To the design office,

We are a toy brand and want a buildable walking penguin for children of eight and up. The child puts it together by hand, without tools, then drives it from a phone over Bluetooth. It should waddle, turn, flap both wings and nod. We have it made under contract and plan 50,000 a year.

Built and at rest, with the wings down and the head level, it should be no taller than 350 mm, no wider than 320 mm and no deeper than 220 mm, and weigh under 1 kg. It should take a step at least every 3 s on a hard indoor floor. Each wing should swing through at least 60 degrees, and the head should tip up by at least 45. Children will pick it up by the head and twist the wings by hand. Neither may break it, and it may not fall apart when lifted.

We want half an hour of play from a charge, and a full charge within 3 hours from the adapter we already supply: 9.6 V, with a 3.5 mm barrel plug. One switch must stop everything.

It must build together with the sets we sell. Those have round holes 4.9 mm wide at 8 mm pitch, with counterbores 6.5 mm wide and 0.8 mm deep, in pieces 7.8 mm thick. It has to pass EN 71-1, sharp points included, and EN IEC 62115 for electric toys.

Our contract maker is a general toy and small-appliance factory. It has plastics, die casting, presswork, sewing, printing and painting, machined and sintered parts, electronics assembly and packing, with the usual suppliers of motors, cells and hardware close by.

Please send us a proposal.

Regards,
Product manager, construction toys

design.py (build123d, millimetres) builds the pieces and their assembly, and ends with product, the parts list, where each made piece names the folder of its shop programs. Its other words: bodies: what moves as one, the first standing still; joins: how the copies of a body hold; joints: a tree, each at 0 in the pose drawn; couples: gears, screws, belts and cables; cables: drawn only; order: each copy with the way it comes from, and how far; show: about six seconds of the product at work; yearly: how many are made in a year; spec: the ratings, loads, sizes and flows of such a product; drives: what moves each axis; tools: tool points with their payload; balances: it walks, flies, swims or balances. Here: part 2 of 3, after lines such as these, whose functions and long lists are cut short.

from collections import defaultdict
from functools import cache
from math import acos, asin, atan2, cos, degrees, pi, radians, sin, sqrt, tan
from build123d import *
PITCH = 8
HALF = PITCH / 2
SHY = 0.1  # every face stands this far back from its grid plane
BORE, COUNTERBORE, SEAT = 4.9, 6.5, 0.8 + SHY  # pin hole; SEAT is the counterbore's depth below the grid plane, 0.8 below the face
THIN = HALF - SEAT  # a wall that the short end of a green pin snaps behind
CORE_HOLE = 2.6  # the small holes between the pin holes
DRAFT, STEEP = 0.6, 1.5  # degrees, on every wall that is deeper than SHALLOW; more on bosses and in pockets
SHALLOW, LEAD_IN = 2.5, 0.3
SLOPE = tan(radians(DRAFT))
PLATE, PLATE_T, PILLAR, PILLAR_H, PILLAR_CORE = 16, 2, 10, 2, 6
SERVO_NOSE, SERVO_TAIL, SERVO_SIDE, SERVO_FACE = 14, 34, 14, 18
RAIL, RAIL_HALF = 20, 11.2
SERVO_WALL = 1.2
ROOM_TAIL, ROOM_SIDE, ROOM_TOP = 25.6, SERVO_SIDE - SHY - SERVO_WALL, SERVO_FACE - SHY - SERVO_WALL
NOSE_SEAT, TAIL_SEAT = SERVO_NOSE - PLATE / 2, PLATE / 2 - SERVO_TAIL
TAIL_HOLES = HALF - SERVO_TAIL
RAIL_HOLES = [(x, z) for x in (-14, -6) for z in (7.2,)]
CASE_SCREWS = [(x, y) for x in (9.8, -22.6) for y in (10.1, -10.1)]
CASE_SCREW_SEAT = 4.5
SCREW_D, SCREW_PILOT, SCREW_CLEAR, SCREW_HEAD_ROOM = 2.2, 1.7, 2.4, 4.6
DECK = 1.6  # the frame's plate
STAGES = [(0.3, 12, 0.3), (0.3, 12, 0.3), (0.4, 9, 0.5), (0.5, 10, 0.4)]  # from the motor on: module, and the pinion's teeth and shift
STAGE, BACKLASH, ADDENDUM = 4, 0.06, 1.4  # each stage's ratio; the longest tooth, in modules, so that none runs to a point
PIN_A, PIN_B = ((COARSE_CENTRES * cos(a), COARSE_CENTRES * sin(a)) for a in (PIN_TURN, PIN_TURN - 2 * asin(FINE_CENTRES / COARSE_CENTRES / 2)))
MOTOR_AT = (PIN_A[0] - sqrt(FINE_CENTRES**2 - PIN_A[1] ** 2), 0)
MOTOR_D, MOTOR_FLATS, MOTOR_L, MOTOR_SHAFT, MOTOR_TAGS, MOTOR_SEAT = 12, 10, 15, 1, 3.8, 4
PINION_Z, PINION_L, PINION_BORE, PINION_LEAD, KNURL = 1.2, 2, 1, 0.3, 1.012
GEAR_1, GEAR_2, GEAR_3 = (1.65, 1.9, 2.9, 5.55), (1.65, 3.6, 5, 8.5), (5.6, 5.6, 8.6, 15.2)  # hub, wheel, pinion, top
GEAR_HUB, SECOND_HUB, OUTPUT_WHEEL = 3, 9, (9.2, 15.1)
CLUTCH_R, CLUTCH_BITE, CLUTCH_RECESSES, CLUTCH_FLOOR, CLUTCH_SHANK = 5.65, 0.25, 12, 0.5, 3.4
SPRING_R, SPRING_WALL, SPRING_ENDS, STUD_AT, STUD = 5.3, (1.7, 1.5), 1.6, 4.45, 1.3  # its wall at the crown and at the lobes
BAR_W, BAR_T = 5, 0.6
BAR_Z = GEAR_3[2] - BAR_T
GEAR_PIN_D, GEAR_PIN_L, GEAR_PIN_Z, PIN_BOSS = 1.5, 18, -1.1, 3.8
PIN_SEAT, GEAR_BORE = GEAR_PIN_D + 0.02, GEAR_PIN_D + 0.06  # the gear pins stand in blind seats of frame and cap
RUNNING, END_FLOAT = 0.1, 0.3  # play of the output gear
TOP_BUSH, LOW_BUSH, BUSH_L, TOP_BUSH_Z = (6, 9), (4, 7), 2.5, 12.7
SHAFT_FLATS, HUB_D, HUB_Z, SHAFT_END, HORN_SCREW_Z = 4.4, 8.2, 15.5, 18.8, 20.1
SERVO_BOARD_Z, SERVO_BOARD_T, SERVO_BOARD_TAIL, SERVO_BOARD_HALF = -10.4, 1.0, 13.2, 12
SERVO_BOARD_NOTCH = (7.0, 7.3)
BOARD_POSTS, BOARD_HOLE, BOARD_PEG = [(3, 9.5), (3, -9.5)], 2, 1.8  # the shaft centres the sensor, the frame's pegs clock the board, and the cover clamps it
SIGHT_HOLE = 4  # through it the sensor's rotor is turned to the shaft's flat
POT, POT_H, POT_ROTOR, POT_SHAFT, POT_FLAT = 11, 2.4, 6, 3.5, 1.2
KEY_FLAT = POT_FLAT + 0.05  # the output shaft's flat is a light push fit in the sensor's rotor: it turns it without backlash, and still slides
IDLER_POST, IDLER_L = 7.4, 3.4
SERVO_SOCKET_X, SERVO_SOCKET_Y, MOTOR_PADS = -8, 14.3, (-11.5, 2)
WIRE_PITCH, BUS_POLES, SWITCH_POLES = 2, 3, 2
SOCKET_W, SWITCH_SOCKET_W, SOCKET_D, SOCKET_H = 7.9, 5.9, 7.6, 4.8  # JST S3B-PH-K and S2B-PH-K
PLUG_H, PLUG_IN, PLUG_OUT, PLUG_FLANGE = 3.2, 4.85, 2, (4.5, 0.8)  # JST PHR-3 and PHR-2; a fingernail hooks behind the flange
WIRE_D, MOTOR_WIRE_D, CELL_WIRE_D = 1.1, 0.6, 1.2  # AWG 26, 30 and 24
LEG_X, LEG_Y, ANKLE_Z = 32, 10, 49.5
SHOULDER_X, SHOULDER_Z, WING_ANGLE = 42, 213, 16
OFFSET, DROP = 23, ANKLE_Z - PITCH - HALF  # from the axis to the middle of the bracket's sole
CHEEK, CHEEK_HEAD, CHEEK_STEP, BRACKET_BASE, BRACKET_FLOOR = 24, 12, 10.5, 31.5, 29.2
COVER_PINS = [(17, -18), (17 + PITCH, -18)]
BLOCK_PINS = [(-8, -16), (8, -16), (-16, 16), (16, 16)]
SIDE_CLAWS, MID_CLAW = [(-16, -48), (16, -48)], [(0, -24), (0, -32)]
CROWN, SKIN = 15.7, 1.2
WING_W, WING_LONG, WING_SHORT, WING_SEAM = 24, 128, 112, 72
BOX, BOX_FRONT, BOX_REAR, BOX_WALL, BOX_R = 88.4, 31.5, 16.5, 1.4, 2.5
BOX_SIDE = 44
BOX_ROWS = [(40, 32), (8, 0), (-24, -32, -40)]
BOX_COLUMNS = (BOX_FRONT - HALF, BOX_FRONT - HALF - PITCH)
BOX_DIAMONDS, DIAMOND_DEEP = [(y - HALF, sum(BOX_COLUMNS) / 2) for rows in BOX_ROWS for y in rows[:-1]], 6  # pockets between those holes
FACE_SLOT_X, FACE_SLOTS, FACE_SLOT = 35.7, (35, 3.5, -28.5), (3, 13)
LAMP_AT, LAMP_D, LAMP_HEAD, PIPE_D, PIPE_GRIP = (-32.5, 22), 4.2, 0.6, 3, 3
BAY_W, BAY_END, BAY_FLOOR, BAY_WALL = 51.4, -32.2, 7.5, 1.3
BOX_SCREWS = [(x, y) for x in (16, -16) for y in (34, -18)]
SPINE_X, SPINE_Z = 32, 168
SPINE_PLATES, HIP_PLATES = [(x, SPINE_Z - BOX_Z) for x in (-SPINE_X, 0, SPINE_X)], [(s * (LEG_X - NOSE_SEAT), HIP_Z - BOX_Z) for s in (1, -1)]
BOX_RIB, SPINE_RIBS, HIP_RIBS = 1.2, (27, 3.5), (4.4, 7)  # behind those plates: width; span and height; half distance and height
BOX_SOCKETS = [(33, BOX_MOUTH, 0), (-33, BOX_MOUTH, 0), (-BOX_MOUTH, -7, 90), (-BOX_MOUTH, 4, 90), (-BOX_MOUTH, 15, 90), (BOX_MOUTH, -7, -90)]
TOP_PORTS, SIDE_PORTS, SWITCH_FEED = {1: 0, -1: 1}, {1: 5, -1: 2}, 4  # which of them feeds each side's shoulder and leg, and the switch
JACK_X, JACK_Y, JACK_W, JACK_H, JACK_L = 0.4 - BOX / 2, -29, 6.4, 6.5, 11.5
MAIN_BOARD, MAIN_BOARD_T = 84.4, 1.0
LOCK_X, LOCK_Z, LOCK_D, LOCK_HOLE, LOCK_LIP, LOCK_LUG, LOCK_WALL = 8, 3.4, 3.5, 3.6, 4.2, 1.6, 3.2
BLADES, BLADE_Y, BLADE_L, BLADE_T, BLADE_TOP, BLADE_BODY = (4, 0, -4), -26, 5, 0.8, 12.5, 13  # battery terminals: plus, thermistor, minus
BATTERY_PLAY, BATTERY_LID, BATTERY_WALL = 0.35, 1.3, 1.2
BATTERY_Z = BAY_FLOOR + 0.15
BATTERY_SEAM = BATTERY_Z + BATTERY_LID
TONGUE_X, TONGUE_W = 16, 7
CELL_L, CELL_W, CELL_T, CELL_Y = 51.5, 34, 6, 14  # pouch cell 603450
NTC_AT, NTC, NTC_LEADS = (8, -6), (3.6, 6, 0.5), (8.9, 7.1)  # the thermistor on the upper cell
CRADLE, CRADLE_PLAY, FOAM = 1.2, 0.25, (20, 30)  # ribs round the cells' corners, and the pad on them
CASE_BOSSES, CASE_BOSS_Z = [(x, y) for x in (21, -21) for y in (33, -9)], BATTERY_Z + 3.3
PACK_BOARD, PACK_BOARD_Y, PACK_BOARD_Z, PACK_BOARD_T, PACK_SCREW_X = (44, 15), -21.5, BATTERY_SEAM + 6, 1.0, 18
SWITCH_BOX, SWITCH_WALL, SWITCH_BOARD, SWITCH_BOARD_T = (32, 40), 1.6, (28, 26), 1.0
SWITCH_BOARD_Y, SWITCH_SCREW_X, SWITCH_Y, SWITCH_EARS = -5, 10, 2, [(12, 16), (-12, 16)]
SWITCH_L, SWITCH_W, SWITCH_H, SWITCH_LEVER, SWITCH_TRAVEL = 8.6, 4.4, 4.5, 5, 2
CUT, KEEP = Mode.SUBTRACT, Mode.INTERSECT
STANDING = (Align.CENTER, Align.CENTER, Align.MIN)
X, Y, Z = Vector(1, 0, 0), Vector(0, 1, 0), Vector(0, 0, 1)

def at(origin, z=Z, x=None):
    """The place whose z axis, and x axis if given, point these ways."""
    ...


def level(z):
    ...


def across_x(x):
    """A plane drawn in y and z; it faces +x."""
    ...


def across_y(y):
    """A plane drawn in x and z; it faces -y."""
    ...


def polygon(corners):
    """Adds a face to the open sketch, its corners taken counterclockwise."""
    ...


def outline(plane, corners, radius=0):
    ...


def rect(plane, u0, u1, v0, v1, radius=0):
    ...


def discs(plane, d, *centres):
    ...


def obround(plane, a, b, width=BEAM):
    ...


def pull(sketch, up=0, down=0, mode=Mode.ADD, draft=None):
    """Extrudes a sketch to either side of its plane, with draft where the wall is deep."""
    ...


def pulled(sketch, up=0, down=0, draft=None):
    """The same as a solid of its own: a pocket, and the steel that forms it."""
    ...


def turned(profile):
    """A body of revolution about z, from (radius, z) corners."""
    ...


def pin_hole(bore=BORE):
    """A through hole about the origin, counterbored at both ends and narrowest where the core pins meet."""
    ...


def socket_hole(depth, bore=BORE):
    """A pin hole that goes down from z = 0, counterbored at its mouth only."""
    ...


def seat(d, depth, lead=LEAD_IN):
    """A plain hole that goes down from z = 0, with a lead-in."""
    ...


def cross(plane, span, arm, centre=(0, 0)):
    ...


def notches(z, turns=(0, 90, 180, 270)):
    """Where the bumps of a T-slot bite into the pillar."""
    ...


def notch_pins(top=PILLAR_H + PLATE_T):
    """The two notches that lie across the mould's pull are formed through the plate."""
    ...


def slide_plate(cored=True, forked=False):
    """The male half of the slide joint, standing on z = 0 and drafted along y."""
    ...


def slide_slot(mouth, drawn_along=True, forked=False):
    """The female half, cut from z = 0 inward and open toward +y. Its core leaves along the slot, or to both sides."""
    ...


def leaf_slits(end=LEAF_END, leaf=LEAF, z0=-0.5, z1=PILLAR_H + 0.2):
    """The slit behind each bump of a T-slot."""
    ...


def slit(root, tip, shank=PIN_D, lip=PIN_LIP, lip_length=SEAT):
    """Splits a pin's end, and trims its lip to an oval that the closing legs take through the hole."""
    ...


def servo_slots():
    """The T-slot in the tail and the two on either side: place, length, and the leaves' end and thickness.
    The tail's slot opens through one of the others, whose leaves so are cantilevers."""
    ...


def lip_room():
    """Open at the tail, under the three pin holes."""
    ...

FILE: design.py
@cache
def servo_shell():
    """What cap and cover share: half of the case, with half of each T-slot, from the joint face up."""
    nose, tail, side, face = SERVO_NOSE - SHY, SHY - SERVO_TAIL, SERVO_SIDE - SHY, SERVO_FACE - SHY
    with BuildPart() as shell:
        pull(outline(Plane.XY, [(tail, -side), (nose - 2.5, -side), (nose, 2.5 - side), (nose, side - 2.5), (nose - 2.5, side), (tail, side)]), face)
        chamfer(shell.faces().sort_by(Axis.Z)[-1].edges(), 0.4)
        pull(rect(Plane.XY, tail, nose, SHY - RAIL, RAIL - SHY), RAIL_HALF)
        pull(outline(Plane.XY, [(-ROOM_TAIL, -ROOM_SIDE), (ROOM_SIDE - 2, -ROOM_SIDE), (ROOM_SIDE, 2 - ROOM_SIDE), (ROOM_SIDE, ROOM_SIDE - 2), (ROOM_SIDE - 2, ROOM_SIDE), (-ROOM_TAIL, ROOM_SIDE)]), ROOM_TOP, 0, CUT)
        for place, mouth, leaves in servo_slots():
            with Locations(place):
                add([slide_slot(mouth, False), *leaf_slits(*leaves)], mode=CUT)
        for s in (1, -1):
            with Locations(*[at((x, s * RAIL, z), s * Y) for x, z in RAIL_HOLES]):
                add(socket_hole(4.3), mode=CUT)
            pull(rect(Plane.XY, TAIL_SEAT + 9.5, NOSE_SEAT - 9.5, s * PITCH, s * (RAIL - 1.4)), 3.4, 0, CUT)
            pull(rect(Plane.XY, 1.3 - SERVO_TAIL, -ROOM_TAIL - 1.1, s * 9.4, s * 14.7), 8.2, 0, CUT)
        pull(rect(Plane.XY, -19, 6.2, -SERVO_SIDE - 0.6, SERVO_SIDE + 0.6), RAIL_HALF - SERVO_WALL, 0, CUT)
        pull(rect(Plane.XY, 5.4 - SERVO_TAIL, -20, -7.4, 7.4), 8.3, 0, CUT)
        add(lip_room(), mode=CUT)
        pull(rect(level(SERVO_FACE), -24, -17, -7.5, 7.5, 0.5), 0, 2 * SHY + 0.05, CUT)  # label field
        with Locations(*[(TAIL_HOLES, y, SERVO_FACE) for y in (-PITCH, 0, PITCH)]):
            add(socket_hole(THIN + 0.2), mode=CUT)
    return shell.part


def corner_posts(z, reach):
    """Four posts that fill the corners of the servo's room round the screws."""
    with BuildSketch(level(z)) as posts:
        for x, y in CASE_SCREWS:
            dx, dy = (1 if x > 0 else -1), (1 if y > 0 else -1)
            outer = [(3.3, 0.8), (1, 3.1)] if x > 0 else [(3.3, 3.1)]
            corners = [(-reach, -0.4 * reach), (-0.4 * reach, -reach), (3.3, -reach), *outer, (-reach, 3.1)]
            polygon([(x + dx * u, y + dy * v) for u, v in corners])
    return posts.sketch


def make_servo_cap():
    top = ROOM_TOP + 0.1
    with BuildPart() as cap:
        add(servo_shell())
        pull(corner_posts(top, 3.3), 0, top - DECK)
        pull(discs(level(top), TOP_BUSH[1] + 3), 0, top - TOP_BUSH_Z, draft=STEEP)
        with Locations(at((0, 0, TOP_BUSH_Z), -Z)):
            add(seat(TOP_BUSH[1] - 0.04, BUSH_L), mode=CUT)
        pull(discs(level(SERVO_FACE), HUB_D + 0.5), 0, SERVO_FACE - TOP_BUSH_Z - BUSH_L, CUT, 2 * STEEP)
        for pin, z in ((PIN_A, GEAR_3[3] + 0.1), (PIN_B, SECOND_HUB + 0.1)):
            pull(discs(level(top), PIN_BOSS, pin), 0, top - z)
            with Locations(at((*pin, z), -Z)):
                add(seat(PIN_SEAT, GEAR_PIN_Z + GEAR_PIN_L + 0.1 - z), mode=CUT)
        pull(discs(level(SERVO_FACE), SCREW_HEAD_ROOM + 0.1, *CASE_SCREWS), 0, SERVO_FACE - CASE_SCREW_SEAT, CUT)
        extrude(discs(Plane.XY, SCREW_CLEAR, *CASE_SCREWS), amount=CASE_SCREW_SEAT, mode=CUT)
    return cap.part


def plug_window(s):
    """Open toward the joint, so that the cover goes on over the sockets."""
    top, half = SERVO_WALL + 0.1 - RAIL_HALF, SOCKET_W / 2 + 0.2
    window = rect(level(top), SERVO_SOCKET_X - half, SERVO_SOCKET_X + half, s * (ROOM_SIDE - 0.6), s * (SERVO_SOCKET_Y + 0.15))
    return pulled(window, 0, top - SERVO_BOARD_Z + SERVO_BOARD_T + SOCKET_H + 0.1)


def make_servo_cover():
    floor, under, frame = -ROOM_TOP - 0.1, SERVO_BOARD_Z - SERVO_BOARD_T, SOCKET_W / 2 + 1.4
    with BuildPart() as cover:
        add(mirror(servo_shell(), Plane.XY, mode=Mode.PRIVATE))
        pull(corner_posts(floor, 2.4), -floor)
        pull(discs(level(floor), 4, MOTOR_AT), -floor - MOTOR_L - 0.05)
        for s in (1, -1):
            r = MOTOR_D / 2 + 0.05  # a ramped rib on each side cradles the motor's end
            extrude(outline(across_x(MOTOR_AT[0] - 0.8), [(s * y, floor + z) for y, z in [(r, 0), (r, 3), (r + 0.8, 4), (r + 3.6, 4), (r + 3.6, 0)]]), amount=1.2)
            pull(rect(level(0.1 - RAIL_HALF), SERVO_SOCKET_X - frame, SERVO_SOCKET_X + frame, s * ROOM_SIDE, s * SERVO_SOCKET_Y), 0, SERVO_FACE - RAIL_HALF - 0.4)
            add(plug_window(s), mode=CUT)
        for x, y in BOARD_POSTS:
            s = y / abs(y)
            pull(rect(level(floor), x - 0.7, x + 0.7, y - 1.7 * s, s * (ROOM_SIDE + 0.1)), under - floor)
        pull(discs(Plane.XY, SCREW_PILOT + 0.1, *CASE_SCREWS), 0, ROOM_TOP - 1, CUT)
        pull(discs(level(SHY - SERVO_FACE), IDLER_POST - 0.2), 0, IDLER_L - SHY)
        pull(discs(level(2 * SHY - SERVO_FACE - IDLER_L), BORE), IDLER_L - SHY, 0, CUT)
    return cover.part


def motor_section(plane, play=0, centre=(0, 0)):
    with BuildSketch(plane) as can:
        with Locations(centre):
            Circle(MOTOR_D / 2 + play)
            Rectangle(MOTOR_FLATS + 2 * play, 2 * MOTOR_D, mode=KEEP)
    return can.sketch


def make_servo_frame():
    """The deck between cap and cover: it holds the motor, the gear pins, the lower bush and the board."""
    side, skin = ROOM_SIDE - 0.07, level(DECK - 1)
    with BuildPart() as frame:
        pull(outline(Plane.XY, [(0.07 - ROOM_TAIL, -side), (side - 2, -side), (side, 2 - side), (side, side - 2), (side - 2, side), (0.07 - ROOM_TAIL, side)]), DECK)
        pull(outline(skin, [(x, s * y) for s in (1, -1) for x, y in [(-19, side - 1.2), (6.8, side - 1.2), (6.8, 7.2), (side - 1.2, 7.2)][::s]]), 0, DECK - 1, CUT)
        pull(rect(Plane.XY, side - 1.1, side, -7.8, 7.8), 0, 1.2)  # three lips pilot it between the cover's posts
        for s in (1, -1):
            pull(rect(Plane.XY, -20.3, -19.2, s * 9.6, s * 12.4), 0, 1.2)
        pull(motor_section(Plane.XY, 1.2, MOTOR_AT), DECK, MOTOR_SEAT)
        pull(discs(skin, PIN_BOSS, PIN_A, PIN_B), 0, DECK - GEAR_PIN_Z)
        pull(discs(skin, LOW_BUSH[1] + 2.6), 0, BUSH_L)
        pull(discs(skin, 3.2, *BOARD_POSTS), 0, DECK - 1 - SERVO_BOARD_Z)
        with Locations(*[(x, y, SERVO_BOARD_Z) for x, y in BOARD_POSTS]):
            r, long = BOARD_PEG / 2, SERVO_BOARD_T - 0.1
            add(turned([(0, 0), (r, 0), (r, LEAD_IN - long), (r - LEAD_IN, -long), (0, -long)]))
        pull(motor_section(level(-MOTOR_SEAT), 0.04 + SLOPE * MOTOR_SEAT, MOTOR_AT), MOTOR_SEAT, 0, CUT)
        pull(motor_section(level(-MOTOR_SEAT), 0.45, MOTOR_AT), 0.8, 0, CUT, 30)
        extrude(discs(Plane.XY, 4.8, MOTOR_AT), amount=DECK, mode=CUT)
        with Locations(*[(x, y, DECK) for x, y in (PIN_A, PIN_B)]):
            add(seat(PIN_SEAT, DECK - GEAR_PIN_Z), mode=CUT)
        with Locations((0, 0, DECK)):
            add(seat(LOW_BUSH[1] - 0.04, BUSH_L), mode=CUT)
        extrude(discs(Plane.XY, LOW_BUSH[0] + 1), amount=-HALF, mode=CUT)
        extrude(discs(Plane.XY, SCREW_CLEAR, *CASE_SCREWS), amount=DECK, mode=CUT)
    return frame.part


def teeth(z, stage, wheel=False):
    """A stage's pinion or wheel: involute, 20 degrees, with a tooth on +x. Pinions are shifted out; wheels in, and have the backlash."""
    module, count, shift = STAGES[stage]
    count, shift, thinner = (STAGE * count, -shift, BACKLASH) if wheel else (count, shift, 0)
    angle, pitch = radians(20), module * count / 2
    base, tip, root = pitch * cos(angle), pitch + module * min(1 + shift, ADDENDUM), pitch - module * (1.25 - shift)

    def flank(r, side, turn):
        pressure = acos(min(base / r, 1))
        half = (pi / 2 + 2 * shift * tan(angle) - thinner / module) / count + tan(angle) - angle - tan(pressure) + pressure
        return r * cos(turn + side * half), r * sin(turn + side * half)

    start, step = max(base, root), 2 * pi / count
    with BuildSketch(level(z)) as gear:
        edges = []
        for k in range(count):
            rising, falling = ([flank(r, side, k * step) for r in (root, start, (start + tip) / 2, tip)] for side in (-1, 1))
            edges += [Edge.make_three_point_arc(*rising[1:]), Edge.make_line(rising[3], falling[3]), Edge.make_three_point_arc(*falling[:0:-1])]
            edges += [Edge.make_line(falling[0], flank(root, -1, (k + 1) * step))]
            if start > root:
                edges += [Edge.make_line(*rising[:2]), Edge.make_line(*falling[:2])]
        add(Face(Wire(edges)))
    return gear.sketch


def make_pinion():
    with BuildPart() as pinion:
        extrude(teeth(0, 0), amount=PINION_L)
        with Locations(at((0, 0, 0), -Z)):
            add(seat(PINION_BORE, PINION_L, PINION_LEAD), mode=CUT)
    return pinion.part


def compound_gear(stage, levels, end):
    """A stage's wheel under the next one's pinion, between two hubs."""
    hub, wheel, pinion, top = levels
    with BuildPart() as gear:
        extrude(teeth(wheel, stage, True), amount=pinion - wheel)
        extrude(teeth(pinion, stage + 1), amount=top - pinion)
        pull(discs(level(wheel), GEAR_HUB), 0, wheel - hub)
        pull(discs(level(top), GEAR_HUB - 0.04), end - top)
        with Locations((0, 0, end)):
            add(seat(GEAR_BORE, end), mode=CUT)
    return gear.part


def make_first_gear():
    return compound_gear(0, GEAR_1, GEAR_1[3])


def make_second_gear():
    return compound_gear(1, GEAR_2, SECOND_HUB)


def lobes(count, tip, flat):
    """Wedges of 90 degrees that point outward, cut off at that radius."""
    with BuildSketch() as wedges, PolarLocations(0, count):
        polygon([(tip, -flat / 2), (tip, flat / 2), (tip - 1, flat / 2 + 1), (tip - 1, -flat / 2 - 1)])
    return wedges.sketch


def make_third_wheel():
    """A toothed cup with a ring of recesses inside; it turns on the third gear's shank when the clutch slips."""
    _, low, high, _ = GEAR_3
    with BuildPart() as wheel:
        extrude(teeth(low, 2, True), amount=high - low)
        with BuildSketch(level(high)):
            Circle(CLUTCH_R)
            add(lobes(CLUTCH_RECESSES, CLUTCH_R + CLUTCH_BITE + 0.05, 0.24))
        extrude(amount=low + CLUTCH_FLOOR - high, mode=CUT)
        extrude(discs(level(low), CLUTCH_SHANK + 1.2), amount=BAR_Z - 0.05 - low)
        with Locations((0, 0, BAR_Z - 0.05)):
            add(seat(CLUTCH_SHANK + 0.06, PITCH, 0.2), mode=CUT)
    return wheel.part


def make_clutch_spring():
    """A C whose two lobes press into the third wheel's recesses, and whose two studs drive the third gear's bar."""
    (crown, wall), low, high = SPRING_WALL, GEAR_3[1] + CLUTCH_FLOOR, BAR_Z - 0.05
    with BuildPart() as spring:
        with BuildSketch(level(low)):
            Circle(SPRING_R)
            add(lobes(2, CLUTCH_R + CLUTCH_BITE, 0.4))  # 0.03 further out than they sit
            with Locations((0, wall - crown)):
                Circle(SPRING_R - wall, mode=CUT)
            add(rect(Plane.XY, -PITCH, PITCH, -PITCH, -SPRING_ENDS), mode=CUT)
        extrude(amount=high - low)
        with Locations((STUD_AT, 0, high), (-STUD_AT, 0, high)):
            Box(STUD - 0.1, STUD, BAR_T, align=STANDING)
    return spring.part


def make_third_gear():
    """The last pinion, on a shank, with a slotted bar that shuts the clutch spring in."""
    low, _, pinion, top = GEAR_3
    with BuildPart() as gear:
        extrude(teeth(pinion, 3), amount=top - pinion)
        with BuildSketch(level(BAR_Z)):
            add(two_flats(Plane.XY, 2 * SPRING_R, BAR_W), rotation=90)
            Circle(3.3)
            with Locations((SPRING_R, 0), (-SPRING_R, 0)):
                Rectangle(3.8, STUD + 0.06, mode=CUT)
        extrude(amount=BAR_T)
        extrude(discs(level(low), CLUTCH_SHANK), amount=BAR_Z - low)
        with Locations((0, 0, top)):
            add(seat(GEAR_BORE, top), mode=CUT)
    return gear.part


def two_flats(plane, d, across):
    with BuildSketch(plane) as section:
        Circle(d / 2)
        Rectangle(across, 2 * d, mode=KEEP)
    return section.sketch


def pot_section(plane, flat, play=0):
    with BuildSketch(plane) as section:
        Circle(POT_SHAFT / 2 + play)
        add(rect(Plane.XY, flat + play, POT_SHAFT, -POT_SHAFT, POT_SHAFT), mode=CUT)
    return section.sketch


def make_output_gear():
    (low, high), web = OUTPUT_WHEEL, OUTPUT_WHEEL[0] + 1.8
    journal, shoulder, key = DECK - BUSH_L - 0.1, TOP_BUSH_Z + 0.05 - END_FLOAT, SERVO_BOARD_Z + POT_H + 0.3
    with BuildPart() as gear:
        extrude(teeth(low, 3, True), amount=high - low)
        pull(discs(level(high), 15.6), 0, high - web, CUT, 2 * STEEP)
        pull(discs(level(web), TOP_BUSH[0] + 2), shoulder - web, draft=2 * STEEP)
        extrude(discs(level(shoulder), TOP_BUSH[0] - RUNNING), amount=HUB_Z - 0.1 - shoulder)
        pull(two_flats(level(HUB_Z - 0.1), TOP_BUSH[0] - RUNNING - 0.04, SHAFT_FLATS), SHAFT_END - HUB_Z + 0.1, draft=STEEP)
        pull(discs(level(low), LOW_BUSH[0] + 1.4), 0, low - DECK - 0.05, draft=STEEP)
        extrude(discs(level(DECK + 0.05), LOW_BUSH[0] - RUNNING), amount=journal - DECK - 0.05)
        pull(discs(level(journal), LOW_BUSH[0] - RUNNING - 0.02), 0, journal - key, draft=STEEP)
        extrude(pot_section(level(key), KEY_FLAT), amount=SERVO_BOARD_Z + 0.6 - key)
        pull(pot_section(level(SERVO_BOARD_Z + 0.6), KEY_FLAT), 0, 0.9, draft=30)  # finds the sensor's rotor
        chamfer(gear.faces().sort_by(Axis.Z)[-1].edges(), LEAD_IN)
        pull(discs(level(SHAFT_END), SCREW_PILOT + 0.1), 0, 12, CUT)
    return gear.part


@cache
def turning_plate():
    """The male half of the slide joint as a piece of its own, standing on z = 0 and drawn along z."""
    with BuildPart() as plate:
        pull(discs(Plane.XY, PILLAR), PILLAR_H)
        pull(notches(0), PILLAR_H, 0, CUT)
        pull(rect(level(PILLAR_H), -PLATE / 2, PLATE / 2, -PLATE / 2, PLATE / 2, 1), PLATE_T)
    return plate.part


def make_drive_plate():
    with BuildPart() as plate:
        with Locations((0, 0, SERVO_FACE)):
            add(turning_plate())
        pull(discs(level(SERVO_FACE), HUB_D), 0, SERVO_FACE - HUB_Z)
        pull(two_flats(level(HUB_Z), TOP_BUSH[0] - RUNNING, SHAFT_FLATS), SHAFT_END - HUB_Z, 0, CUT, STEEP)  # the screw draws it onto the shaft's tapered flats
        pull(two_flats(level(HUB_Z), TOP_BUSH[0] - RUNNING + 2 * LEAD_IN, SHAFT_FLATS + 2 * LEAD_IN), 2 * LEAD_IN, 0, CUT, 30)
        extrude(discs(level(HORN_SCREW_Z), SCREW_HEAD_ROOM), amount=PLATE_T, mode=CUT)
        extrude(discs(level(HUB_Z), SCREW_CLEAR), amount=PITCH, mode=CUT)
    return plate.part


def make_idler():
    """A second plate that turns on the cover's post and clicks into a bracket's other cheek."""
    with BuildPart() as idler:
        add(turning_plate())
        with Locations(at((0, 0, 0), -Z)):
            add(seat(IDLER_POST, PITCH), mode=CUT)
        with BuildSketch(level(PILLAR_H + PLATE_T)):
            RectangleRounded(PLATE - 2.4, PLATE - 2.4, 0.5)
            Circle(PILLAR / 2 - 0.3, mode=CUT)
        extrude(amount=-1, mode=CUT)
    return idler.part


def make_servo_board():
    (x, y), half = SERVO_BOARD_NOTCH, SERVO_BOARD_HALF
    with BuildPart() as board:
        extrude(outline(Plane.XY, [(-SERVO_BOARD_TAIL, -half), (x, -half), (x, -y), (half, -y), (half, y), (x, y), (x, half), (-SERVO_BOARD_TAIL, half)], 1), amount=SERVO_BOARD_T)
        extrude(discs(Plane.XY, BOARD_HOLE, *BOARD_POSTS) + discs(Plane.XY, SIGHT_HOLE), amount=SERVO_BOARD_T, mode=CUT)
    return board.part


# Control box, battery and switch box


def box_outline(z, inset=0):
    half = BOX / 2 - inset
    return rect(level(z), -half, half, -half, half, max(BOX_R - inset, 1))


def bottom_plates(way):
    """Three slide plates on the box's lower edge, half of each on either shell."""
    with BuildPart() as plates:
        with Locations(*[at((x, -BOX / 2, 0), -Y) for x in (-SPINE_X, 0, SPINE_X)]):
            add(slide_plate(False))
        split(bisect_by=Plane.XY, keep=Keep.TOP if way > 0 else Keep.BOTTOM)
    return plates.part


def finger_notches():
    """Bevelled grips along the battery's edges."""
    with BuildPart() as grips:
        for x, y, turn in ((BAY_W / 2, 7, 90), (-BAY_W / 2, 7, 90), (0, BAY_END, 0), (0, BOX / 2 - 0.3, 0)):
            plane = Plane(Location((x, y, BOX_FRONT), turn))
            extrude(outline(plane, [(-16, 0), (-13, -1.9), (13, -1.9), (16, 0), (13, 1.9), (-13, 1.9)]), amount=-0.8, taper=55)
    return grips.part


def socket_notches(more=0):
    """Where the sockets pass through the wall."""
    halves = [(SWITCH_SOCKET_W if k == SWITCH_FEED else SOCKET_W) / 2 + 0.15 + more for k in range(len(BOX_SOCKETS))]
    return [pulled(rect(Plane(Location((x, y, 0), turn)), -half, half, -3, 1), SOCKET_H + 0.1 + more) for (x, y, turn), half in zip(BOX_SOCKETS, halves)]


def make_box_front():
    half, inside, deep = BOX / 2, BOX_FRONT - BOX_WALL, BAY_FLOOR - BAY_WALL
    bay = BAY_W / 2 + SLOPE * (BOX_FRONT - BAY_FLOOR)
    with BuildPart() as shell:
        pull(box_outline(0), BOX_FRONT)
        chamfer(shell.faces().sort_by(Axis.Z)[-1].edges(), 0.5)
        with BuildPart(mode=CUT) as room:
            pull(box_outline(0, BOX_WALL), inside)
            pull(rect(level(BOX_FRONT), -bay - BAY_WALL, bay + BAY_WALL, BAY_END - BAY_WALL - 0.2, BOX, 4), 0, BOX_FRONT - deep, CUT)
            for s in (1, -1):
                for rows in BOX_ROWS:
                    pull(rect(level(BOX_FRONT), s * (BOX_SIDE - PITCH + SEAT), s * BOX, rows[-1] - HALF - 0.2, rows[0] + HALF + 0.2), 0, 2 * PITCH, CUT)
            pull(discs(level(deep + 0.1), 5.2, *BOX_SCREWS), 0, deep + 0.1, CUT)
            for x in (LOCK_X, -LOCK_X):  # pads that the lock pins snap behind
                pull(rect(level(deep + 0.1), x - 3.2, x + 3.2, half - LOCK_WALL, half), 0, deep, CUT)
            pull(discs(level(inside), 2 * PIPE_D, LAMP_AT), 0, LAMP_HEAD + PIPE_GRIP - BOX_WALL, CUT)
        pull(rect(level(BOX_FRONT), -bay, bay, BAY_END - 0.2, BOX, 3.5), 0, BOX_FRONT - BAY_FLOOR, CUT)
        add(finger_notches(), mode=CUT)
        pull(discs(Plane.XY, SCREW_PILOT + 0.05, *BOX_SCREWS), deep + 0.4, 0, CUT)
        for s in (1, -1):
            with Locations(*[at((s * BOX_SIDE, y, z), s * X) for rows in BOX_ROWS for y in rows for z in BOX_COLUMNS]):
                add(socket_hole(PITCH - SEAT + 0.05), mode=CUT)
            with BuildSketch(across_x(s * half)) as diamonds, Locations(*BOX_DIAMONDS):
                Rectangle(CORE_HOLE, CORE_HOLE, rotation=45)
            extrude(diamonds.sketch, amount=-s * DIAMOND_DEEP, taper=DRAFT, mode=CUT)
            x, (w, h) = s * FACE_SLOT_X, FACE_SLOT
            for y in FACE_SLOTS:
                pull(rect(level(BOX_FRONT), x - w / 2 - s * 0.5, x + w / 2 - s * 0.5, y - h / 2, y + h / 2), 0, BOX_WALL + 0.1, CUT)
            pull(rect(across_y(half), x - w / 2 - s * 0.6, x + w / 2 - s * 0.6, BOX_COLUMNS[1] - 3, BOX_COLUMNS[0] + 1), SHALLOW, 0, CUT)
            extrude(discs(across_y(half), LOCK_HOLE, (s * LOCK_X, LOCK_Z)), amount=LOCK_WALL, mode=CUT)
            x = s * TONGUE_X  # windows for the battery's tongues
            pull(rect(level(deep - 0.1), x - TONGUE_W / 2 - 0.2, x + TONGUE_W / 2 + 0.2, BAY_END - 2.6, BAY_END + 0.6), BATTERY_SEAM - deep + 0.2, 0, CUT)
        pull(discs(level(BOX_FRONT), LAMP_D + 0.2, LAMP_AT), 0, LAMP_HEAD, CUT)
        extrude(discs(level(BOX_FRONT), PIPE_D + 0.04, LAMP_AT), amount=-LAMP_HEAD - PIPE_GRIP, mode=CUT)
        pull(rect(level(deep), -BLADE_BODY / 2 - 0.4, BLADE_BODY / 2 + 0.4, BLADE_Y - 3.4, BLADE_Y + 3.4), BAY_WALL, 0, CUT)
        add(socket_notches(), mode=CUT)
        pull(rect(Plane.XY, -half - 1, 0.6 + BOX_WALL - half, JACK_Y - JACK_W / 2 - 0.2, JACK_Y + JACK_W / 2 + 0.2), JACK_H + 0.1, 0, CUT)
        add(bottom_plates(1))
    return shell.part

def box_plates():
    """The slide plates on the box's back. Those for the spine take their slots from above, those for the hips from outside."""
    return [at((x, y, -BOX_REAR), -Z, X) for x, y in SPINE_PLATES] + [at((x, y, -BOX_REAR), -Z, -Y * x / abs(x)) for x, y in HIP_PLATES]


def box_plate_cores():
    top = PILLAR_H + PLATE_T
    return [pulled(obround(level(top), (0, 0), (0, (PLATE - PILLAR + 1) / 2), PILLAR_CORE + 0.6), 0, top + SHY), *notch_pins()]


@cache
def box_plate():
    """A slide plate that takes its slot from -y only: the pillar runs on past the plate's far edge, as a stiff rib."""
    half, r = PLATE / 2, PILLAR / 2
    with BuildPart() as male:
        with BuildSketch(level(-0.5)):
            Circle(r)
            polygon([(s * (r + SLOPE * y), y) for s in (1, -1) for y in (0, half + 0.5)[::s]])
        extrude(amount=PILLAR_H + 0.5)
        pull(rect(level(PILLAR_H), -half, half, -half, half, 1), PLATE_T)
        add(box_plate_cores(), mode=CUT)
    return male.part


def make_box_rear():
    back = SHY - BOX_REAR
    floor, head, half = back + BOX_WALL, -MAIN_BOARD_T - 1.6, BOX_RIB / 2
    with BuildPart() as shell:
        pull(box_outline(0), 0, -back)
        chamfer(shell.faces().sort_by(Axis.Z)[0].edges(), 0.5)
        pull(box_outline(0, BOX_WALL), 0, -floor, CUT)
        with BuildSketch(level(floor), mode=Mode.PRIVATE) as ribs:
            add([cross(Plane.XY, SPINE_RIBS[0], BOX_RIB, centre) for centre in SPINE_PLATES])
            Rectangle(BOX - 1.2, BOX - 1.2, mode=KEEP)
        pull(ribs.sketch, SPINE_RIBS[1])
        for (x, _), (boss, y) in zip(HIP_PLATES, BOX_SCREWS[1::2]):  # these take a leg's moment to the lower wall, the side wall and a screw
            for rib in (x - HIP_RIBS[0], x + HIP_RIBS[0]):
                pull(rect(level(floor), rib - half, rib + half, 0.6 - BOX / 2, y), HIP_RIBS[1])
            pull(rect(level(floor), boss, (BOX / 2 - 0.6) * x / abs(x), y - half, y + half), HIP_RIBS[1])
        pull(discs(level(floor), 7.8, *BOX_SCREWS), -floor - MAIN_BOARD_T)
        for x in (-20, 20):  # ribs that carry the board's edges
            for s in (1, -1):
                pull(rect(level(floor), x - 0.8, x + 0.8, s * (BOX / 2 - 4.5), s * (BOX / 2 - 1)) if s > 0 else rect(level(floor), x / 2 - 0.8, x / 2 + 0.8, 1 - BOX / 2, 4.5 - BOX / 2), -floor - MAIN_BOARD_T)
                pull(rect(level(floor), s * (BOX / 2 - 4.5), s * (BOX / 2 - 1), 0.7 * x - 4.8, 0.7 * x - 3.2), -floor - MAIN_BOARD_T)
        pull(discs(level(back), SCREW_HEAD_ROOM + 0.3, *BOX_SCREWS), head - back, 0, CUT)
        extrude(discs(level(head), SCREW_CLEAR, *BOX_SCREWS), amount=-head, mode=CUT)
        with Locations(*box_plates()):
            add(box_plate())
        add(bottom_plates(-1))
    return shell.part


def make_main_board():
    half = MAIN_BOARD / 2
    with BuildPart() as board:
        extrude(rect(Plane.XY, -half, half, -half, half, 2), amount=MAIN_BOARD_T)
        extrude(discs(Plane.XY, SCREW_CLEAR, *BOX_SCREWS), amount=MAIN_BOARD_T, mode=CUT)
    return board.part


def battery_outline(z, inset=0):
    half = BAY_W / 2 - BATTERY_PLAY + 0.2 - inset
    return rect(level(z), -half, half, BAY_END + BATTERY_PLAY + inset, BOX / 2 - 0.1 - inset, max(3.4 - inset, 1))


def blade_slots(z0, z1):
    for x in BLADES:
        pull(rect(level(z0), x - 0.8, x + 0.8, BAY_END, BLADE_Y + BLADE_L / 2 + 0.5), z1 - z0, 0, CUT)


def make_battery_case():
    high = BOX_FRONT - BATTERY_SEAM
    with BuildPart() as case:
        pull(battery_outline(BATTERY_SEAM), high)
        chamfer(case.faces().sort_by(Axis.Z)[-1].edges(), 0.4)
        add(finger_notches(), mode=CUT)
        pull(battery_outline(BATTERY_SEAM, BATTERY_WALL), high - BATTERY_WALL - 0.6, 0, CUT)
        pull(battery_outline(BOX_FRONT - BATTERY_WALL - 0.6, 3), 0.6, 0, CUT)
        blade_slots(BATTERY_SEAM, BLADE_TOP + 0.4)
        ceiling = level(BOX_FRONT - BATTERY_WALL + 0.1)
        pull(discs(ceiling, 4.8, *CASE_BOSSES), 0, ceiling.origin.Z - CASE_BOSS_Z)
        pull(discs(level(CASE_BOSS_Z), SCREW_PILOT + 0.1, *CASE_BOSSES), 16, 0, CUT)
    return case.part


def make_battery_lid():
    """The battery's back, with a cradle for the cells, two tongues below and a lug for the lock pins above."""
    top, posts = BOX / 2, [(PACK_SCREW_X, PACK_BOARD_Y), (-PACK_SCREW_X, PACK_BOARD_Y)]
    with BuildPart() as lid:
        pull(battery_outline(BATTERY_Z), BATTERY_LID)
        pull(battery_outline(BATTERY_SEAM, BATTERY_WALL + 0.08), 1.2)  # lip that locates the case
        pull(battery_outline(BATTERY_SEAM, BATTERY_WALL + 1.3), 1.2, 0, CUT)
        for x in (TONGUE_X, -TONGUE_X):
            pull(rect(level(BATTERY_Z), x - TONGUE_W / 2, x + TONGUE_W / 2, BAY_END - 2, BAY_END + 1), BATTERY_LID)
        pull(rect(level(BATTERY_Z), -LOCK_X - HALF, LOCK_X + HALF, top - 1, top + LOCK_LUG), BATTERY_LID)
        pull(rect(level(BATTERY_Z), -LOCK_X - HALF, LOCK_X + HALF, top + 0.05, top + LOCK_LUG), 0, BATTERY_Z)
        extrude(discs(across_y(top), LOCK_LIP + 0.2, (LOCK_X, LOCK_Z), (-LOCK_X, LOCK_Z)), amount=-2, mode=CUT)
        x, y = CELL_W / 2 + CRADLE_PLAY, CELL_L / 2 + CRADLE_PLAY
        corner = [(x - 3, y), (x, y), (x, y - 4), (x + CRADLE, y - 4), (x + CRADLE, y + CRADLE + 0.4), (x - 3, y + CRADLE + 0.4)]
        for sx in (1, -1):
            for sy in (1, -1):
                pull(outline(level(BATTERY_SEAM), [(sx * u, CELL_Y + sy * v) for u, v in corner]), 2 * CELL_T - 1)
        pull(discs(level(BATTERY_SEAM), 6.4, *CASE_BOSSES), CASE_BOSS_Z - BATTERY_SEAM)
        pull(discs(level(BATTERY_Z), SCREW_HEAD_ROOM, *CASE_BOSSES), CASE_BOSS_Z - BATTERY_SEAM, 0, CUT)
        extrude(discs(level(BATTERY_Z), SCREW_CLEAR, *CASE_BOSSES), amount=CASE_BOSS_Z - BATTERY_Z, mode=CUT)
        pull(discs(level(BATTERY_SEAM), 4.8, *posts), PACK_BOARD_Z - BATTERY_SEAM)
        pull(discs(level(PACK_BOARD_Z), SCREW_PILOT + 0.05, *posts), 0, 6.4, CUT)
        blade_slots(BATTERY_Z, BATTERY_SEAM + 1.3)
    return lid.part


def make_battery_board():
    w, h = PACK_BOARD
    with BuildPart() as board:
        extrude(rect(Plane.XY, -w / 2, w / 2, -h / 2, h / 2, 1), amount=PACK_BOARD_T)
        extrude(discs(Plane.XY, SCREW_CLEAR, (PACK_SCREW_X, 0), (-PACK_SCREW_X, 0)), amount=PACK_BOARD_T, mode=CUT)
    return board.part


def make_lock_pin():
    """Its neck stands on z = 0, so that a fingernail gets under the flange, and its shoulder fills the battery's lug.
    The split end snaps behind the box's wall, and pulls out over a ramp at some 10 N."""
    r, lip, grip, gap = LOCK_D / 2, LOCK_LIP / 2, LOCK_LUG + LOCK_WALL, 1.2
    head = [(0, 4.6), (2.3, 4.6), (2.6, 4.3), (2.6, 2.5), (3.5, 2.5), (3.8, 2.2), (3.8, gap), (2.5, gap), (2.5, 0)]
    shoulder = [(lip + 0.04, 0), (lip + 0.04, -0.8), (r, -1.2)]
    with BuildPart() as pin:
        add(turned([*head, *shoulder, (r, -grip), (lip + 0.05, -grip - 0.5), (r - 0.2, -grip - 1.4), (0, -grip - 1.4)]))
        slit(gap, -grip - 1.7, LOCK_D, LOCK_LIP, 1.7)
    return pin.part


def switch_half(way, deep):
    """A shell of the switch box, from the seam at z = 0 up or down, with its half of both fixing holes."""
    (w, h), screws = SWITCH_BOX, [(s * SWITCH_SCREW_X, SWITCH_BOARD_Y) for s in (1, -1)]
    ways = lambda depth: (depth, 0) if way > 0 else (0, depth)
    with BuildPart() as shell:
        pull(rect(Plane.XY, SHY - w / 2, w / 2 - SHY, SHY - h / 2, h / 2 - SHY, 2), *ways(PITCH - SHY))
        pull(rect(Plane.XY, SWITCH_WALL - w / 2, w / 2 - SWITCH_WALL, SWITCH_WALL - h / 2, h / 2 - PITCH, 0.6), *ways(PITCH - SHY - SWITCH_WALL), CUT)
        pull(rect(Plane.XY, 1 - PITCH, PITCH - 1, h / 2 - PITCH + 1.4, h / 2 - SWITCH_WALL, 0.6), *ways(PITCH - SHY - SWITCH_WALL), CUT)
        pull(discs(level(way * (PITCH - 1)), 6.4, *screws), *ways(PITCH - 1 - deep)[::-1])
        with Locations(*[(x, y, way * HALF) for x, y in SWITCH_EARS]):
            add(pin_hole(), mode=CUT)
    return shell.part


def make_switch_base():
    with BuildPart() as base:
        add(switch_half(-1, SWITCH_BOARD_T))
        pull(discs(level(-SWITCH_BOARD_T), SCREW_PILOT + 0.05, (SWITCH_SCREW_X, SWITCH_BOARD_Y), (-SWITCH_SCREW_X, SWITCH_BOARD_Y)), 0, 5.6, CUT)
    return base.part


def make_switch_lid():
    screws, end = [(s * SWITCH_SCREW_X, SWITCH_BOARD_Y) for s in (1, -1)], -SWITCH_BOX[1] / 2
    with BuildPart() as lid:
        add(switch_half(1, 0))
        pull(discs(level(PITCH), SCREW_HEAD_ROOM, *screws), 0, PITCH - 2.2, CUT)
        extrude(discs(Plane.XY, SCREW_CLEAR, *screws), amount=HALF, mode=CUT)
        pull(rect(level(PITCH), -2.5, 2.5, SWITCH_Y - 1.25, SWITCH_Y + 1.25), 0, SHALLOW, CUT)
        pull(rect(Plane.XY, -SWITCH_SOCKET_W / 2 - 0.15, SWITCH_SOCKET_W / 2 + 0.15, end - 1, end + 2), SOCKET_H + 0.1, 0, CUT)
    return lid.part


def make_switch_board():
    w, h = SWITCH_BOARD
    with BuildPart() as board:
        extrude(rect(Plane.XY, -w / 2, w / 2, -h / 2, h / 2, 1), amount=SWITCH_BOARD_T)
        extrude(discs(Plane.XY, SCREW_CLEAR, (SWITCH_SCREW_X, 0), (-SWITCH_SCREW_X, 0)), amount=SWITCH_BOARD_T, mode=CUT)
    return board.part


# Bought parts


@cache
def make_screw(length):
    """Pan-head thread-forming screw 2.2."""
    r = SCREW_D / 2
    with BuildPart() as screw:
        add(turned([(0, -length), (0.2, -length), (r, 1.76 - length), (r, 0), (2.1, 0), (2.1, 1.06), (1.4, 1.83), (0, 1.83)]))
        extrude(cross(level(1.83), 2.2, 0.5), amount=-0.95, mode=CUT)
    return screw.part


def make_motor():
    with BuildPart() as motor:
        extrude(motor_section(Plane.XY), amount=-MOTOR_L)
        Cylinder(2, 0.9, align=STANDING)
        with Locations((0, MOTOR_TAGS, -MOTOR_L - 0.5), (0, -MOTOR_TAGS, -MOTOR_L - 0.5)):
            Box(1.5, 0.3, 1)
        with Locations((0, 0, 2 - MOTOR_L)):
            Cylinder(4, MOTOR_L - 3.5, align=STANDING, mode=CUT)
            Cylinder(MOTOR_SHAFT / 2 + 0.02, MOTOR_L, align=STANDING, mode=CUT)
    return motor.part


def make_rotor():
    with BuildPart() as rotor:
        with Locations((0, 0, 2.05 - MOTOR_L)):
            Cylinder(3.8, MOTOR_L - 3.6, align=STANDING)
            Cylinder(MOTOR_SHAFT / 2, MOTOR_L - 2.05 + PINION_Z + PINION_L, align=STANDING)
        extrude(discs(level(PINION_Z), KNURL), amount=PINION_L)  # the knurl stands 0.1 proud until the pinion is pressed on; drawn as pressed
    return rotor.part


def make_gear_pin():
    with BuildPart() as pin:
        Cylinder(GEAR_PIN_D / 2, GEAR_PIN_L, align=STANDING)
        chamfer(pin.edges().filter_by(GeomType.CIRCLE), 0.15)
    return pin.part


def make_bush(bore, outside):
    with BuildPart() as bush:
        Cylinder(outside / 2, BUSH_L, align=STANDING)
        Cylinder(bore / 2, BUSH_L, align=STANDING, mode=CUT)
        chamfer(bush.edges().filter_by(GeomType.CIRCLE), 0.15)
    return bush.part


def make_potentiometer():
    with BuildPart() as body:
        extrude(rect(Plane.XY, -POT / 2 + 0.7, POT / 2 - 0.7, -POT / 2, POT / 2, 1.5), amount=POT_H)
        extrude(discs(level(0.2), POT_ROTOR + 0.1), amount=POT_H - 0.5, mode=CUT)
        extrude(discs(Plane.XY, POT_ROTOR - 1), amount=POT_H, mode=CUT)
    return body.part


def make_potentiometer_rotor():
    with BuildPart() as rotor:
        extrude(discs(level(0.25), POT_ROTOR), amount=POT_H - 0.6)
        extrude(pot_section(Plane.XY, POT_FLAT, 0.02), amount=POT_H, mode=CUT)
        chamfer(rotor.faces().sort_by(Axis.Z)[-1].inner_wires()[0].edges(), LEAD_IN)
    return rotor.part


def make_socket(width=SOCKET_W):
    """Side-entry socket, 2.0 pitch: it lies on z = 0 with its mouth at y = 0, facing +y."""
    with BuildPart() as socket:
        extrude(rect(Plane.XY, -width / 2, width / 2, -SOCKET_D, 0), amount=SOCKET_H)
        extrude(plug_section(0, width, -0.01), amount=PLUG_IN, mode=CUT)
    return socket.part


def plug_section(y, width, play=0):
    with BuildSketch(across_y(y)) as section:
        with Locations((0, SOCKET_H / 2)):
            Rectangle(width - 2.1 + 2 * play, PLUG_H + 2 * play)
        with Locations((0, (SOCKET_H + PLUG_H) / 2)):
            Rectangle(2 + 2 * play, 0.8 + 2 * play)  # key
    return section.sketch


def make_plug(width=SOCKET_W):
    """For a socket of that width."""
    with BuildPart() as plug:
        extrude(plug_section(PLUG_OUT, width), amount=PLUG_IN + PLUG_OUT)
        with BuildSketch(across_y(PLUG_OUT)), Locations((0, SOCKET_H / 2)):
            Rectangle(width - 0.1, PLUG_FLANGE[0])
        extrude(amount=PLUG_FLANGE[1])
    return plug.part


def make_jack():
    """Barrel socket 3.5 x 1.35, its mouth at y = 0."""
    with BuildPart() as jack:
        extrude(rect(Plane.XY, -JACK_W / 2, JACK_W / 2, -JACK_L, 0), amount=JACK_H)
        extrude(discs(across_y(0), 3.9, (0, 3.6)), amount=8.5, mode=CUT)
        extrude(discs(across_y(-1), 1.3, (0, 3.6)), amount=8)
    return jack.part


def make_light_pipe():
    """The barbs under its head are drawn as one band, as pressed."""
    r, top = PIPE_D / 2, BOX_FRONT - 1.5
    neck = top - LAMP_HEAD
    with BuildPart() as pipe:
        add(turned([(0, 0), (r, 0), (r, neck - PIPE_GRIP), (r + 0.05, neck - PIPE_GRIP + 0.3), (r + 0.05, neck), (LAMP_D / 2, neck), (LAMP_D / 2 - 0.3, top), (0, top)]))
    return pipe.part


def make_blade_terminal():
    with BuildPart() as terminal:
        Box(BLADE_BODY, 6, BAY_FLOOR - 0.1, align=STANDING)
        with Locations(*[(x, 0) for x in BLADES]):
            Box(BLADE_T, BLADE_L, BLADE_TOP, align=STANDING)
    return terminal.part


def make_blade_receptacle():
    high = PACK_BOARD_Z - BATTERY_SEAM - 0.1
    with BuildPart() as receptacle:
        with Locations((0, 1.6)):
            Box(BLADE_BODY, 8, high, align=STANDING)
        with Locations(*[(x, 0) for x in BLADES]):
            Box(BLADE_T, BLADE_L + 1, BLADE_TOP - BATTERY_SEAM + 0.3, align=STANDING, mode=CUT)
    return receptacle.part


def make_cell():
    with BuildPart() as cell:
        Box(CELL_W, CELL_L, CELL_T, align=STANDING)
        fillet(cell.edges().filter_by(Axis.Y), 1.8)
    return cell.part


def make_thermistor():
    with BuildPart() as thermistor:
        Box(*NTC, align=STANDING)
    return thermistor.part


def make_foam_pad():
    """13 thick as sold; drawn squeezed between the cells and the case."""
    with BuildPart() as pad:
        Box(*FOAM, BOX_FRONT - BATTERY_WALL - BATTERY_SEAM - 2 * CELL_T, align=STANDING)
    return pad.part


def make_switch():
    with BuildPart() as body:
        Box(SWITCH_L, SWITCH_W, SWITCH_H, align=STANDING)
        with Locations((0, 0, SWITCH_H)):
            Box(2 + SWITCH_TRAVEL + 0.1, 1.7, 2, mode=CUT)
    return body.part


def make_switch_lever():
    with BuildPart() as lever:
        with Locations((-SWITCH_TRAVEL / 2, 0, SWITCH_H - 0.95)):
            Box(2, 1.5, SWITCH_LEVER + 0.95, align=STANDING)
    return lever.part


# Where every copy stands, what it moves with, what holds it and how it goes in

PLACES, BODIES, JOINS, JOINTS, COUPLES, DRIVES, CABLES, TIPS = defaultdict(list), {"torso": []}, [], [], [], [], [], []
HERE, PLUGGING = Location(), []
STALL, SPEED = 0.39, 300  # N m, and degrees a second unloaded: 2.3 mN m at the driver's 0.5 A, and 12,800 rpm, through 256:1 at 66%
RATED = 0.13  # N m for good, with 0.4 W of heat in the motor; leaning the body onto one foot takes 0.10


def put(piece, place, body="torso"):
    PLACES[piece].append(place)
    BODIES.setdefault(body, []).append(f"{piece}-{len(PLACES[piece])}")
    return BODIES[body][-1]


def copies(piece, shape):
    return [place * shape for place in PLACES[piece]]


def point(frame, spot):
    return [round(v, 4) for v in (frame * Pos(Vector(spot))).position]


def way(frame, direction):
    return [round(v, 6) for v in (frame * Pos(Vector(direction))).position - frame.position]


def join(how, first, *others):
    JOINS.extend([first, other, how] for other in others)


def step(what, frame=HERE, source=Z, travel=30):
    return {"put": [what] if isinstance(what, str) else list(what), "from": way(frame, source), "travel": travel}


def group(name, steps, frame=HERE, source=Z, travel=30):
    return [{"group": name, "steps": steps}, step("@" + name, frame, source, travel)]


def pins(piece, frame, spots, direction, holders, body="torso", roll=None):
    """Pins with their collars at these spots and their long ends that way, snapped into the holders."""
    made = [put(piece, frame * at(spot, direction, roll), body) for spot in spots]
    for pin in made:
        join("snap", pin, *holders)
    return made


def plug(mouth, socket, body="torso", piece="Plug"):
    made = put(piece, mouth, body)
    join("press", socket, made)  # the connector's friction lock
    return step(made, mouth, Y, PLUG_IN + 1)


def wire(d, *stations):
    """Stations: body, point, direction."""
    CABLES.append({"d": d, "finish": "black rubber", "through": [[body, point(HERE, spot), way(HERE, Vector(heading).normalized())] for body, spot, heading in stations]})


def lead(start, end, *stations, poles=BUS_POLES, twist=0):
    """Wires side by side, each from a pin of one plug to the same pin of the other. Stations: body, point, direction, and the step from one wire to the next.
    twist: the degrees that the lead turns about itself on its way, to meet the second plug's key."""
    pin_step = WIRE_PITCH * (1 if Vector(way(start[1], X)).dot(stations[0][3]) > 0 else -1)
    first, last = ((body, point(mouth, (0, PLUG_OUT, SOCKET_H / 2)), way(mouth, s * Y), Vector(way(mouth, X)) * pin_step) for (body, mouth), s in ((start, 1), (end, -1)))
    between = [(*plain, heading, across.rotate(Axis((0, 0, 0), heading), twist * n / (len(stations) + 1))) for n, (*plain, heading, across) in enumerate(stations, 1)]
    for k in (n - (poles - 1) / 2 for n in range(poles)):
        wire(WIRE_D, *[(body, Vector(spot) + k * across, heading) for body, spot, heading, across in (first, *between, last)])


def meshed(stage, driver, angle, follower):
    """The angle at which a stage's pinion has its teeth in the gaps of its wheel."""
    line = degrees(atan2(follower[1] - driver[1], follower[0] - driver[0]))
    return line + 180 + 180 / STAGES[stage][1] - (angle - line) * STAGE


class Servo:
    """One servo and its axis. The case belongs to one body and the plate to another."""

    def __init__(self, joint, frame, case, output, on, axis, limits, turn=0, forked=True):
        self.frame, self.case, self.name = frame, case, f"{joint} servo"
        under = SERVO_BOARD_Z - SERVO_BOARD_T
        self.cover, self.cap, deck = (put(piece, frame, case) for piece in ("Servo cover", "Servo cap", "Servo frame"))
        board = put("Servo board", frame * at((0, 0, SERVO_BOARD_Z), -Z), case)
        self.mouths = [frame * at((SERVO_SOCKET_X, s * SERVO_SOCKET_Y, under), -Z, -s * X) for s in (1, -1)]
        self.sockets = [put("Socket", mouth, case) for mouth in self.mouths]
        pot = put("Potentiometer", frame * Pos(0, 0, SERVO_BOARD_Z), case)
        wiper = put("Potentiometer rotor", frame * Location((0, 0, SERVO_BOARD_Z), turn), output)
        motor = put("Motor", frame * Pos(*MOTOR_AT), case)
        axles = [put("Gear pin", frame * Pos(*pin, GEAR_PIN_Z), case) for pin in (PIN_A, PIN_B)]
        low, top = put("Lower bush", frame * Pos(0, 0, DECK - BUSH_L), case), put("Upper bush", frame * Pos(0, 0, TOP_BUSH_Z), case)
        screws = [put("Case screw", frame * Pos(x, y, CASE_SCREW_SEAT), case) for x, y in CASE_SCREWS]
        shaft, self.plate = (put(piece, frame * Rot(0, 0, turn), output) for piece in ("Output gear", "Drive plate"))
        horn_screw = put("Short screw", frame * Pos(0, 0, HORN_SCREW_Z), output)
        join("solder", board, pot, *self.sockets)
        join("press", deck, low)  # each bush is also shut in, between a shoulder and the output gear
        join("press", self.cap, top)
        for s in (1, -1):
            stations = [((MOTOR_AT[0] + 0.75, s * MOTOR_TAGS, -MOTOR_L - 0.6), X), ((MOTOR_PADS[0] - 3.4, s * (MOTOR_PADS[1] + 0.6), -MOTOR_L - 0.6), (1, -s * 0.35, 0.1)), ((MOTOR_PADS[0], s * MOTOR_PADS[1], under), Z)]
            wire(MOTOR_WIRE_D, *[(case, point(frame, spot), way(frame, heading)) for spot, heading in stations])

        moves = output if on == case else case
        JOINTS.append({"name": joint, "type": "hinge", "on": on, "moves": moves, "at": point(frame, (0, 0, 0)), "axis": list(axis), "range": limits})
        ratio = -STAGE * round(Vector(way(frame, Z)).dot(axis)) * (1 if on == case else -1)
        drive, wheel, centre, angle, gears = joint, shaft, (0, 0), turn, []
        for stage, piece, spot, z in ((3, "Third gear", PIN_A, 0), (2, "Second gear", PIN_B, 0), (1, "First gear", PIN_A, 0), (0, "Pinion", MOTOR_AT, PINION_Z)):
            name, angle = f"{joint} {piece.lower()}", meshed(stage, centre, angle, spot)
            place = frame * Location((*spot, z), angle)
            gears.append(put(piece, place, name))
            JOINTS.append({"name": name, "type": "hinge", "on": case, "moves": name, "at": point(frame, (*spot, DECK)), "axis": way(frame, Z)})
            COUPLES.append({"follows": name, "drive": drive, "ratio": ratio, "between": [gears[-1], wheel]})
            drive, wheel, centre, ratio = name, gears[-1], spot, -STAGE
            if stage == 3:
                wheel, spring = put("Third wheel", place, name), put("Clutch spring", place, name)
                clutch = [step(part, frame) for part in (wheel, spring, gears[0])]
        rotor = put("Motor rotor", frame * Pos(*MOTOR_AT), drive)
        join("press", gears[-1], rotor)
        DRIVES.append({"joint": joint, "by": [motor, rotor], "rated": RATED, "peak": STALL, "speed": SPEED, "brake": False})

        # Built face down in the cap. Motor and board then stand on the frame in the open, where their wires are soldered, and the cover goes on last
        self.steps = [
            step(self.cap, frame),
            *[step(part, frame, -Z) for part in (top, axles, shaft)],
            *group(f"{joint} clutch", clutch, frame, -Z),
            *[step(gear, frame, -Z) for gear in gears[1:3]],
            *group(f"{joint} frame", [step(deck, frame), step(low, frame)], frame, -Z),
            *group(f"{joint} motor", [step([motor, rotor], frame), step(gears[-1], frame)], frame, -Z),
            *group(f"{joint} board", [step(board, frame), step(self.sockets, frame, -Z), step([pot, wiper], frame)], frame, -Z),
            step(self.cover, frame, -Z),
            step(screws, frame),
            step(self.plate, frame),
            step(horn_screw, frame),
        ]
        if forked:
            self.idler = put("Idler", frame * Rot(0, 0, turn) * at((0, 0, -SERVO_FACE), -Z), output)
            self.steps.append(step(self.idler, frame, -Z))

    def goes_in(self, source, travel=30):
        return group(self.name, self.steps, HERE, source, travel)

    def slides_on(self, plate):
        join("snap", plate, self.cover, self.cap)

    def plugged(self, k):
        """Puts a lead's plug into one of the two sockets."""
        PLUGGING.append(plug(self.mouths[k], self.sockets[k], self.case))
        return self.case, self.mouths[k]


def bracket_with_covers(name, frame, servo, colour, body):
    """The bracket's own steps, and the block that its sole slides onto."""
    bracket, block = put("Offset bracket", frame, body), put("Root plate", frame * at((OFFSET, 0, -DROP), Z, Y), body)
    join("snap", bracket, block, servo.plate, servo.idler)
    steps = [step(bracket, frame)]
    for s, piece in ((-1, f"{colour} cover"), (1, f"{colour} cover mirrored")):
        cover = put(piece, frame * at((0, s * CHEEK, 0), s * Y), body)
        held = pins("Green pin", frame, [(x, s * CHEEK, z) for x, z in COVER_PINS], s * Y, [bracket, cover], body, Z)
        steps += [step(held, frame, s * Y), step(cover, frame, s * Y)]
    return group(f"{name} bracket", steps, frame, -X, 60), block


def foot(side, s, servo):
    body, frame = f"{side} foot", at((s * LEG_X, LEG_Y, ANKLE_Z), Z, s * X)
    bracket, block = bracket_with_covers(body, frame, servo, "Yellow", body)
    sole = Pos(s * (LEG_X + OFFSET), LEG_Y, 0)
    plate = put("Foot plate", sole, body)
    held = pins("Grey pin", sole, [(x, y, HALF) for x, y in BLOCK_PINS], Z, [plate, block], body)
    claws = []
    for piece, spots in [("Claw", [spot]) for spot in SIDE_CLAWS] + [("Long claw", MID_CLAW)]:
        claws.append(put(piece, sole * at((*spots[0], HALF + SHY), Z, -Y), body))
        held += pins("Green pin", sole, [(x, y, HALF) for x, y in spots], Z, [plate, claws[-1]], body)
    return group(body, [step(plate), step(held), step(block), step(claws), *bracket], HERE, -Z, 40)


def wing(side, s, servo):
    """In the bracket's frame: x runs down the wing, and -z outward."""
    body, lean = f"{side} wing", radians(WING_ANGLE)
    frame = at((s * SHOULDER_X, 0, SHOULDER_Z), Vector(-s * cos(lean), 0, -sin(lean)), Vector(s * sin(lean), 0, -cos(lean)))
    bracket, block = bracket_with_covers(body, frame, servo, "Black", body)
    top, inner, rear = OFFSET - 1.5 * PITCH, -DROP - PITCH, -s
    low, high = inner - HALF, inner - HALF - PITCH
    panels = {d: put("Wing panel" if d < 0 else "Wing panel mirrored", frame * at((top, d * HALF, inner), -Z), body) for d in (1, -1)}
    link = put("Cross connector", frame * at((top + 20, 0, high)), body)
    spine = put("Red beam 9", frame * at((top + 84, 0, high), Y), body)
    filler = put("Red beam 3", frame * at((top + 60, 0, low), Y), body)
    spacer = put("Yellow beam 5", frame * at((top + 28, 0, low)), body)
    cap = put("Cross connector", frame * at((top - HALF, -rear * PITCH, low), Z, rear * Y), body)
    rows = {-rear: [(link, high, (36, 44)), (spine, high, (68, 92, 108)), (filler, low, (60,))], rear: [(spine, high, (52, 60, 100)), (filler, low, (68,))]}
    held = {d: [pin for beam, z, xs in rows[d] for pin in pins("Green pin", frame, [(top + x, d * HALF, z) for x in xs], -d * Y, [panels[d], beam], body)] for d in rows}
    upper = pins("Red pin", frame, [(top, rear * k * PITCH, low) for k in (1, 2)], X, [panels[rear], cap], body)
    short = pins("Yellow pin", frame, [(top + 20, 0, inner - PITCH)], Z, [link, spacer], body)
    root = pins("Yellow pin", frame, [(top + 28, 0, inner)], Z, [spacer, block], body)
    root += pins("Red pin", frame, [(top - HALF, y, inner) for y in (0, -rear * PITCH)], Z, [cap, block], body)
    TIPS.append({"on": panels[-1], "at": point(frame, (top + WING_LONG, -PITCH, inner - CROWN)), "payload_kg": 0})  # a wing carries nothing
    back = rear * Y
    steps = [step(panels[-rear], frame), step(held[-rear], frame, back), *[step(beam, frame, back) for beam in (link, spine, filler)], step(held[rear], frame, back), step(panels[rear], frame, back)]
    steps += [step(upper, frame, -X), step(cap, frame, -X), step(short, frame), step(spacer, frame), step(root, frame), step(block, frame), *bracket]
    return group(body, steps, frame, -Z, 40)
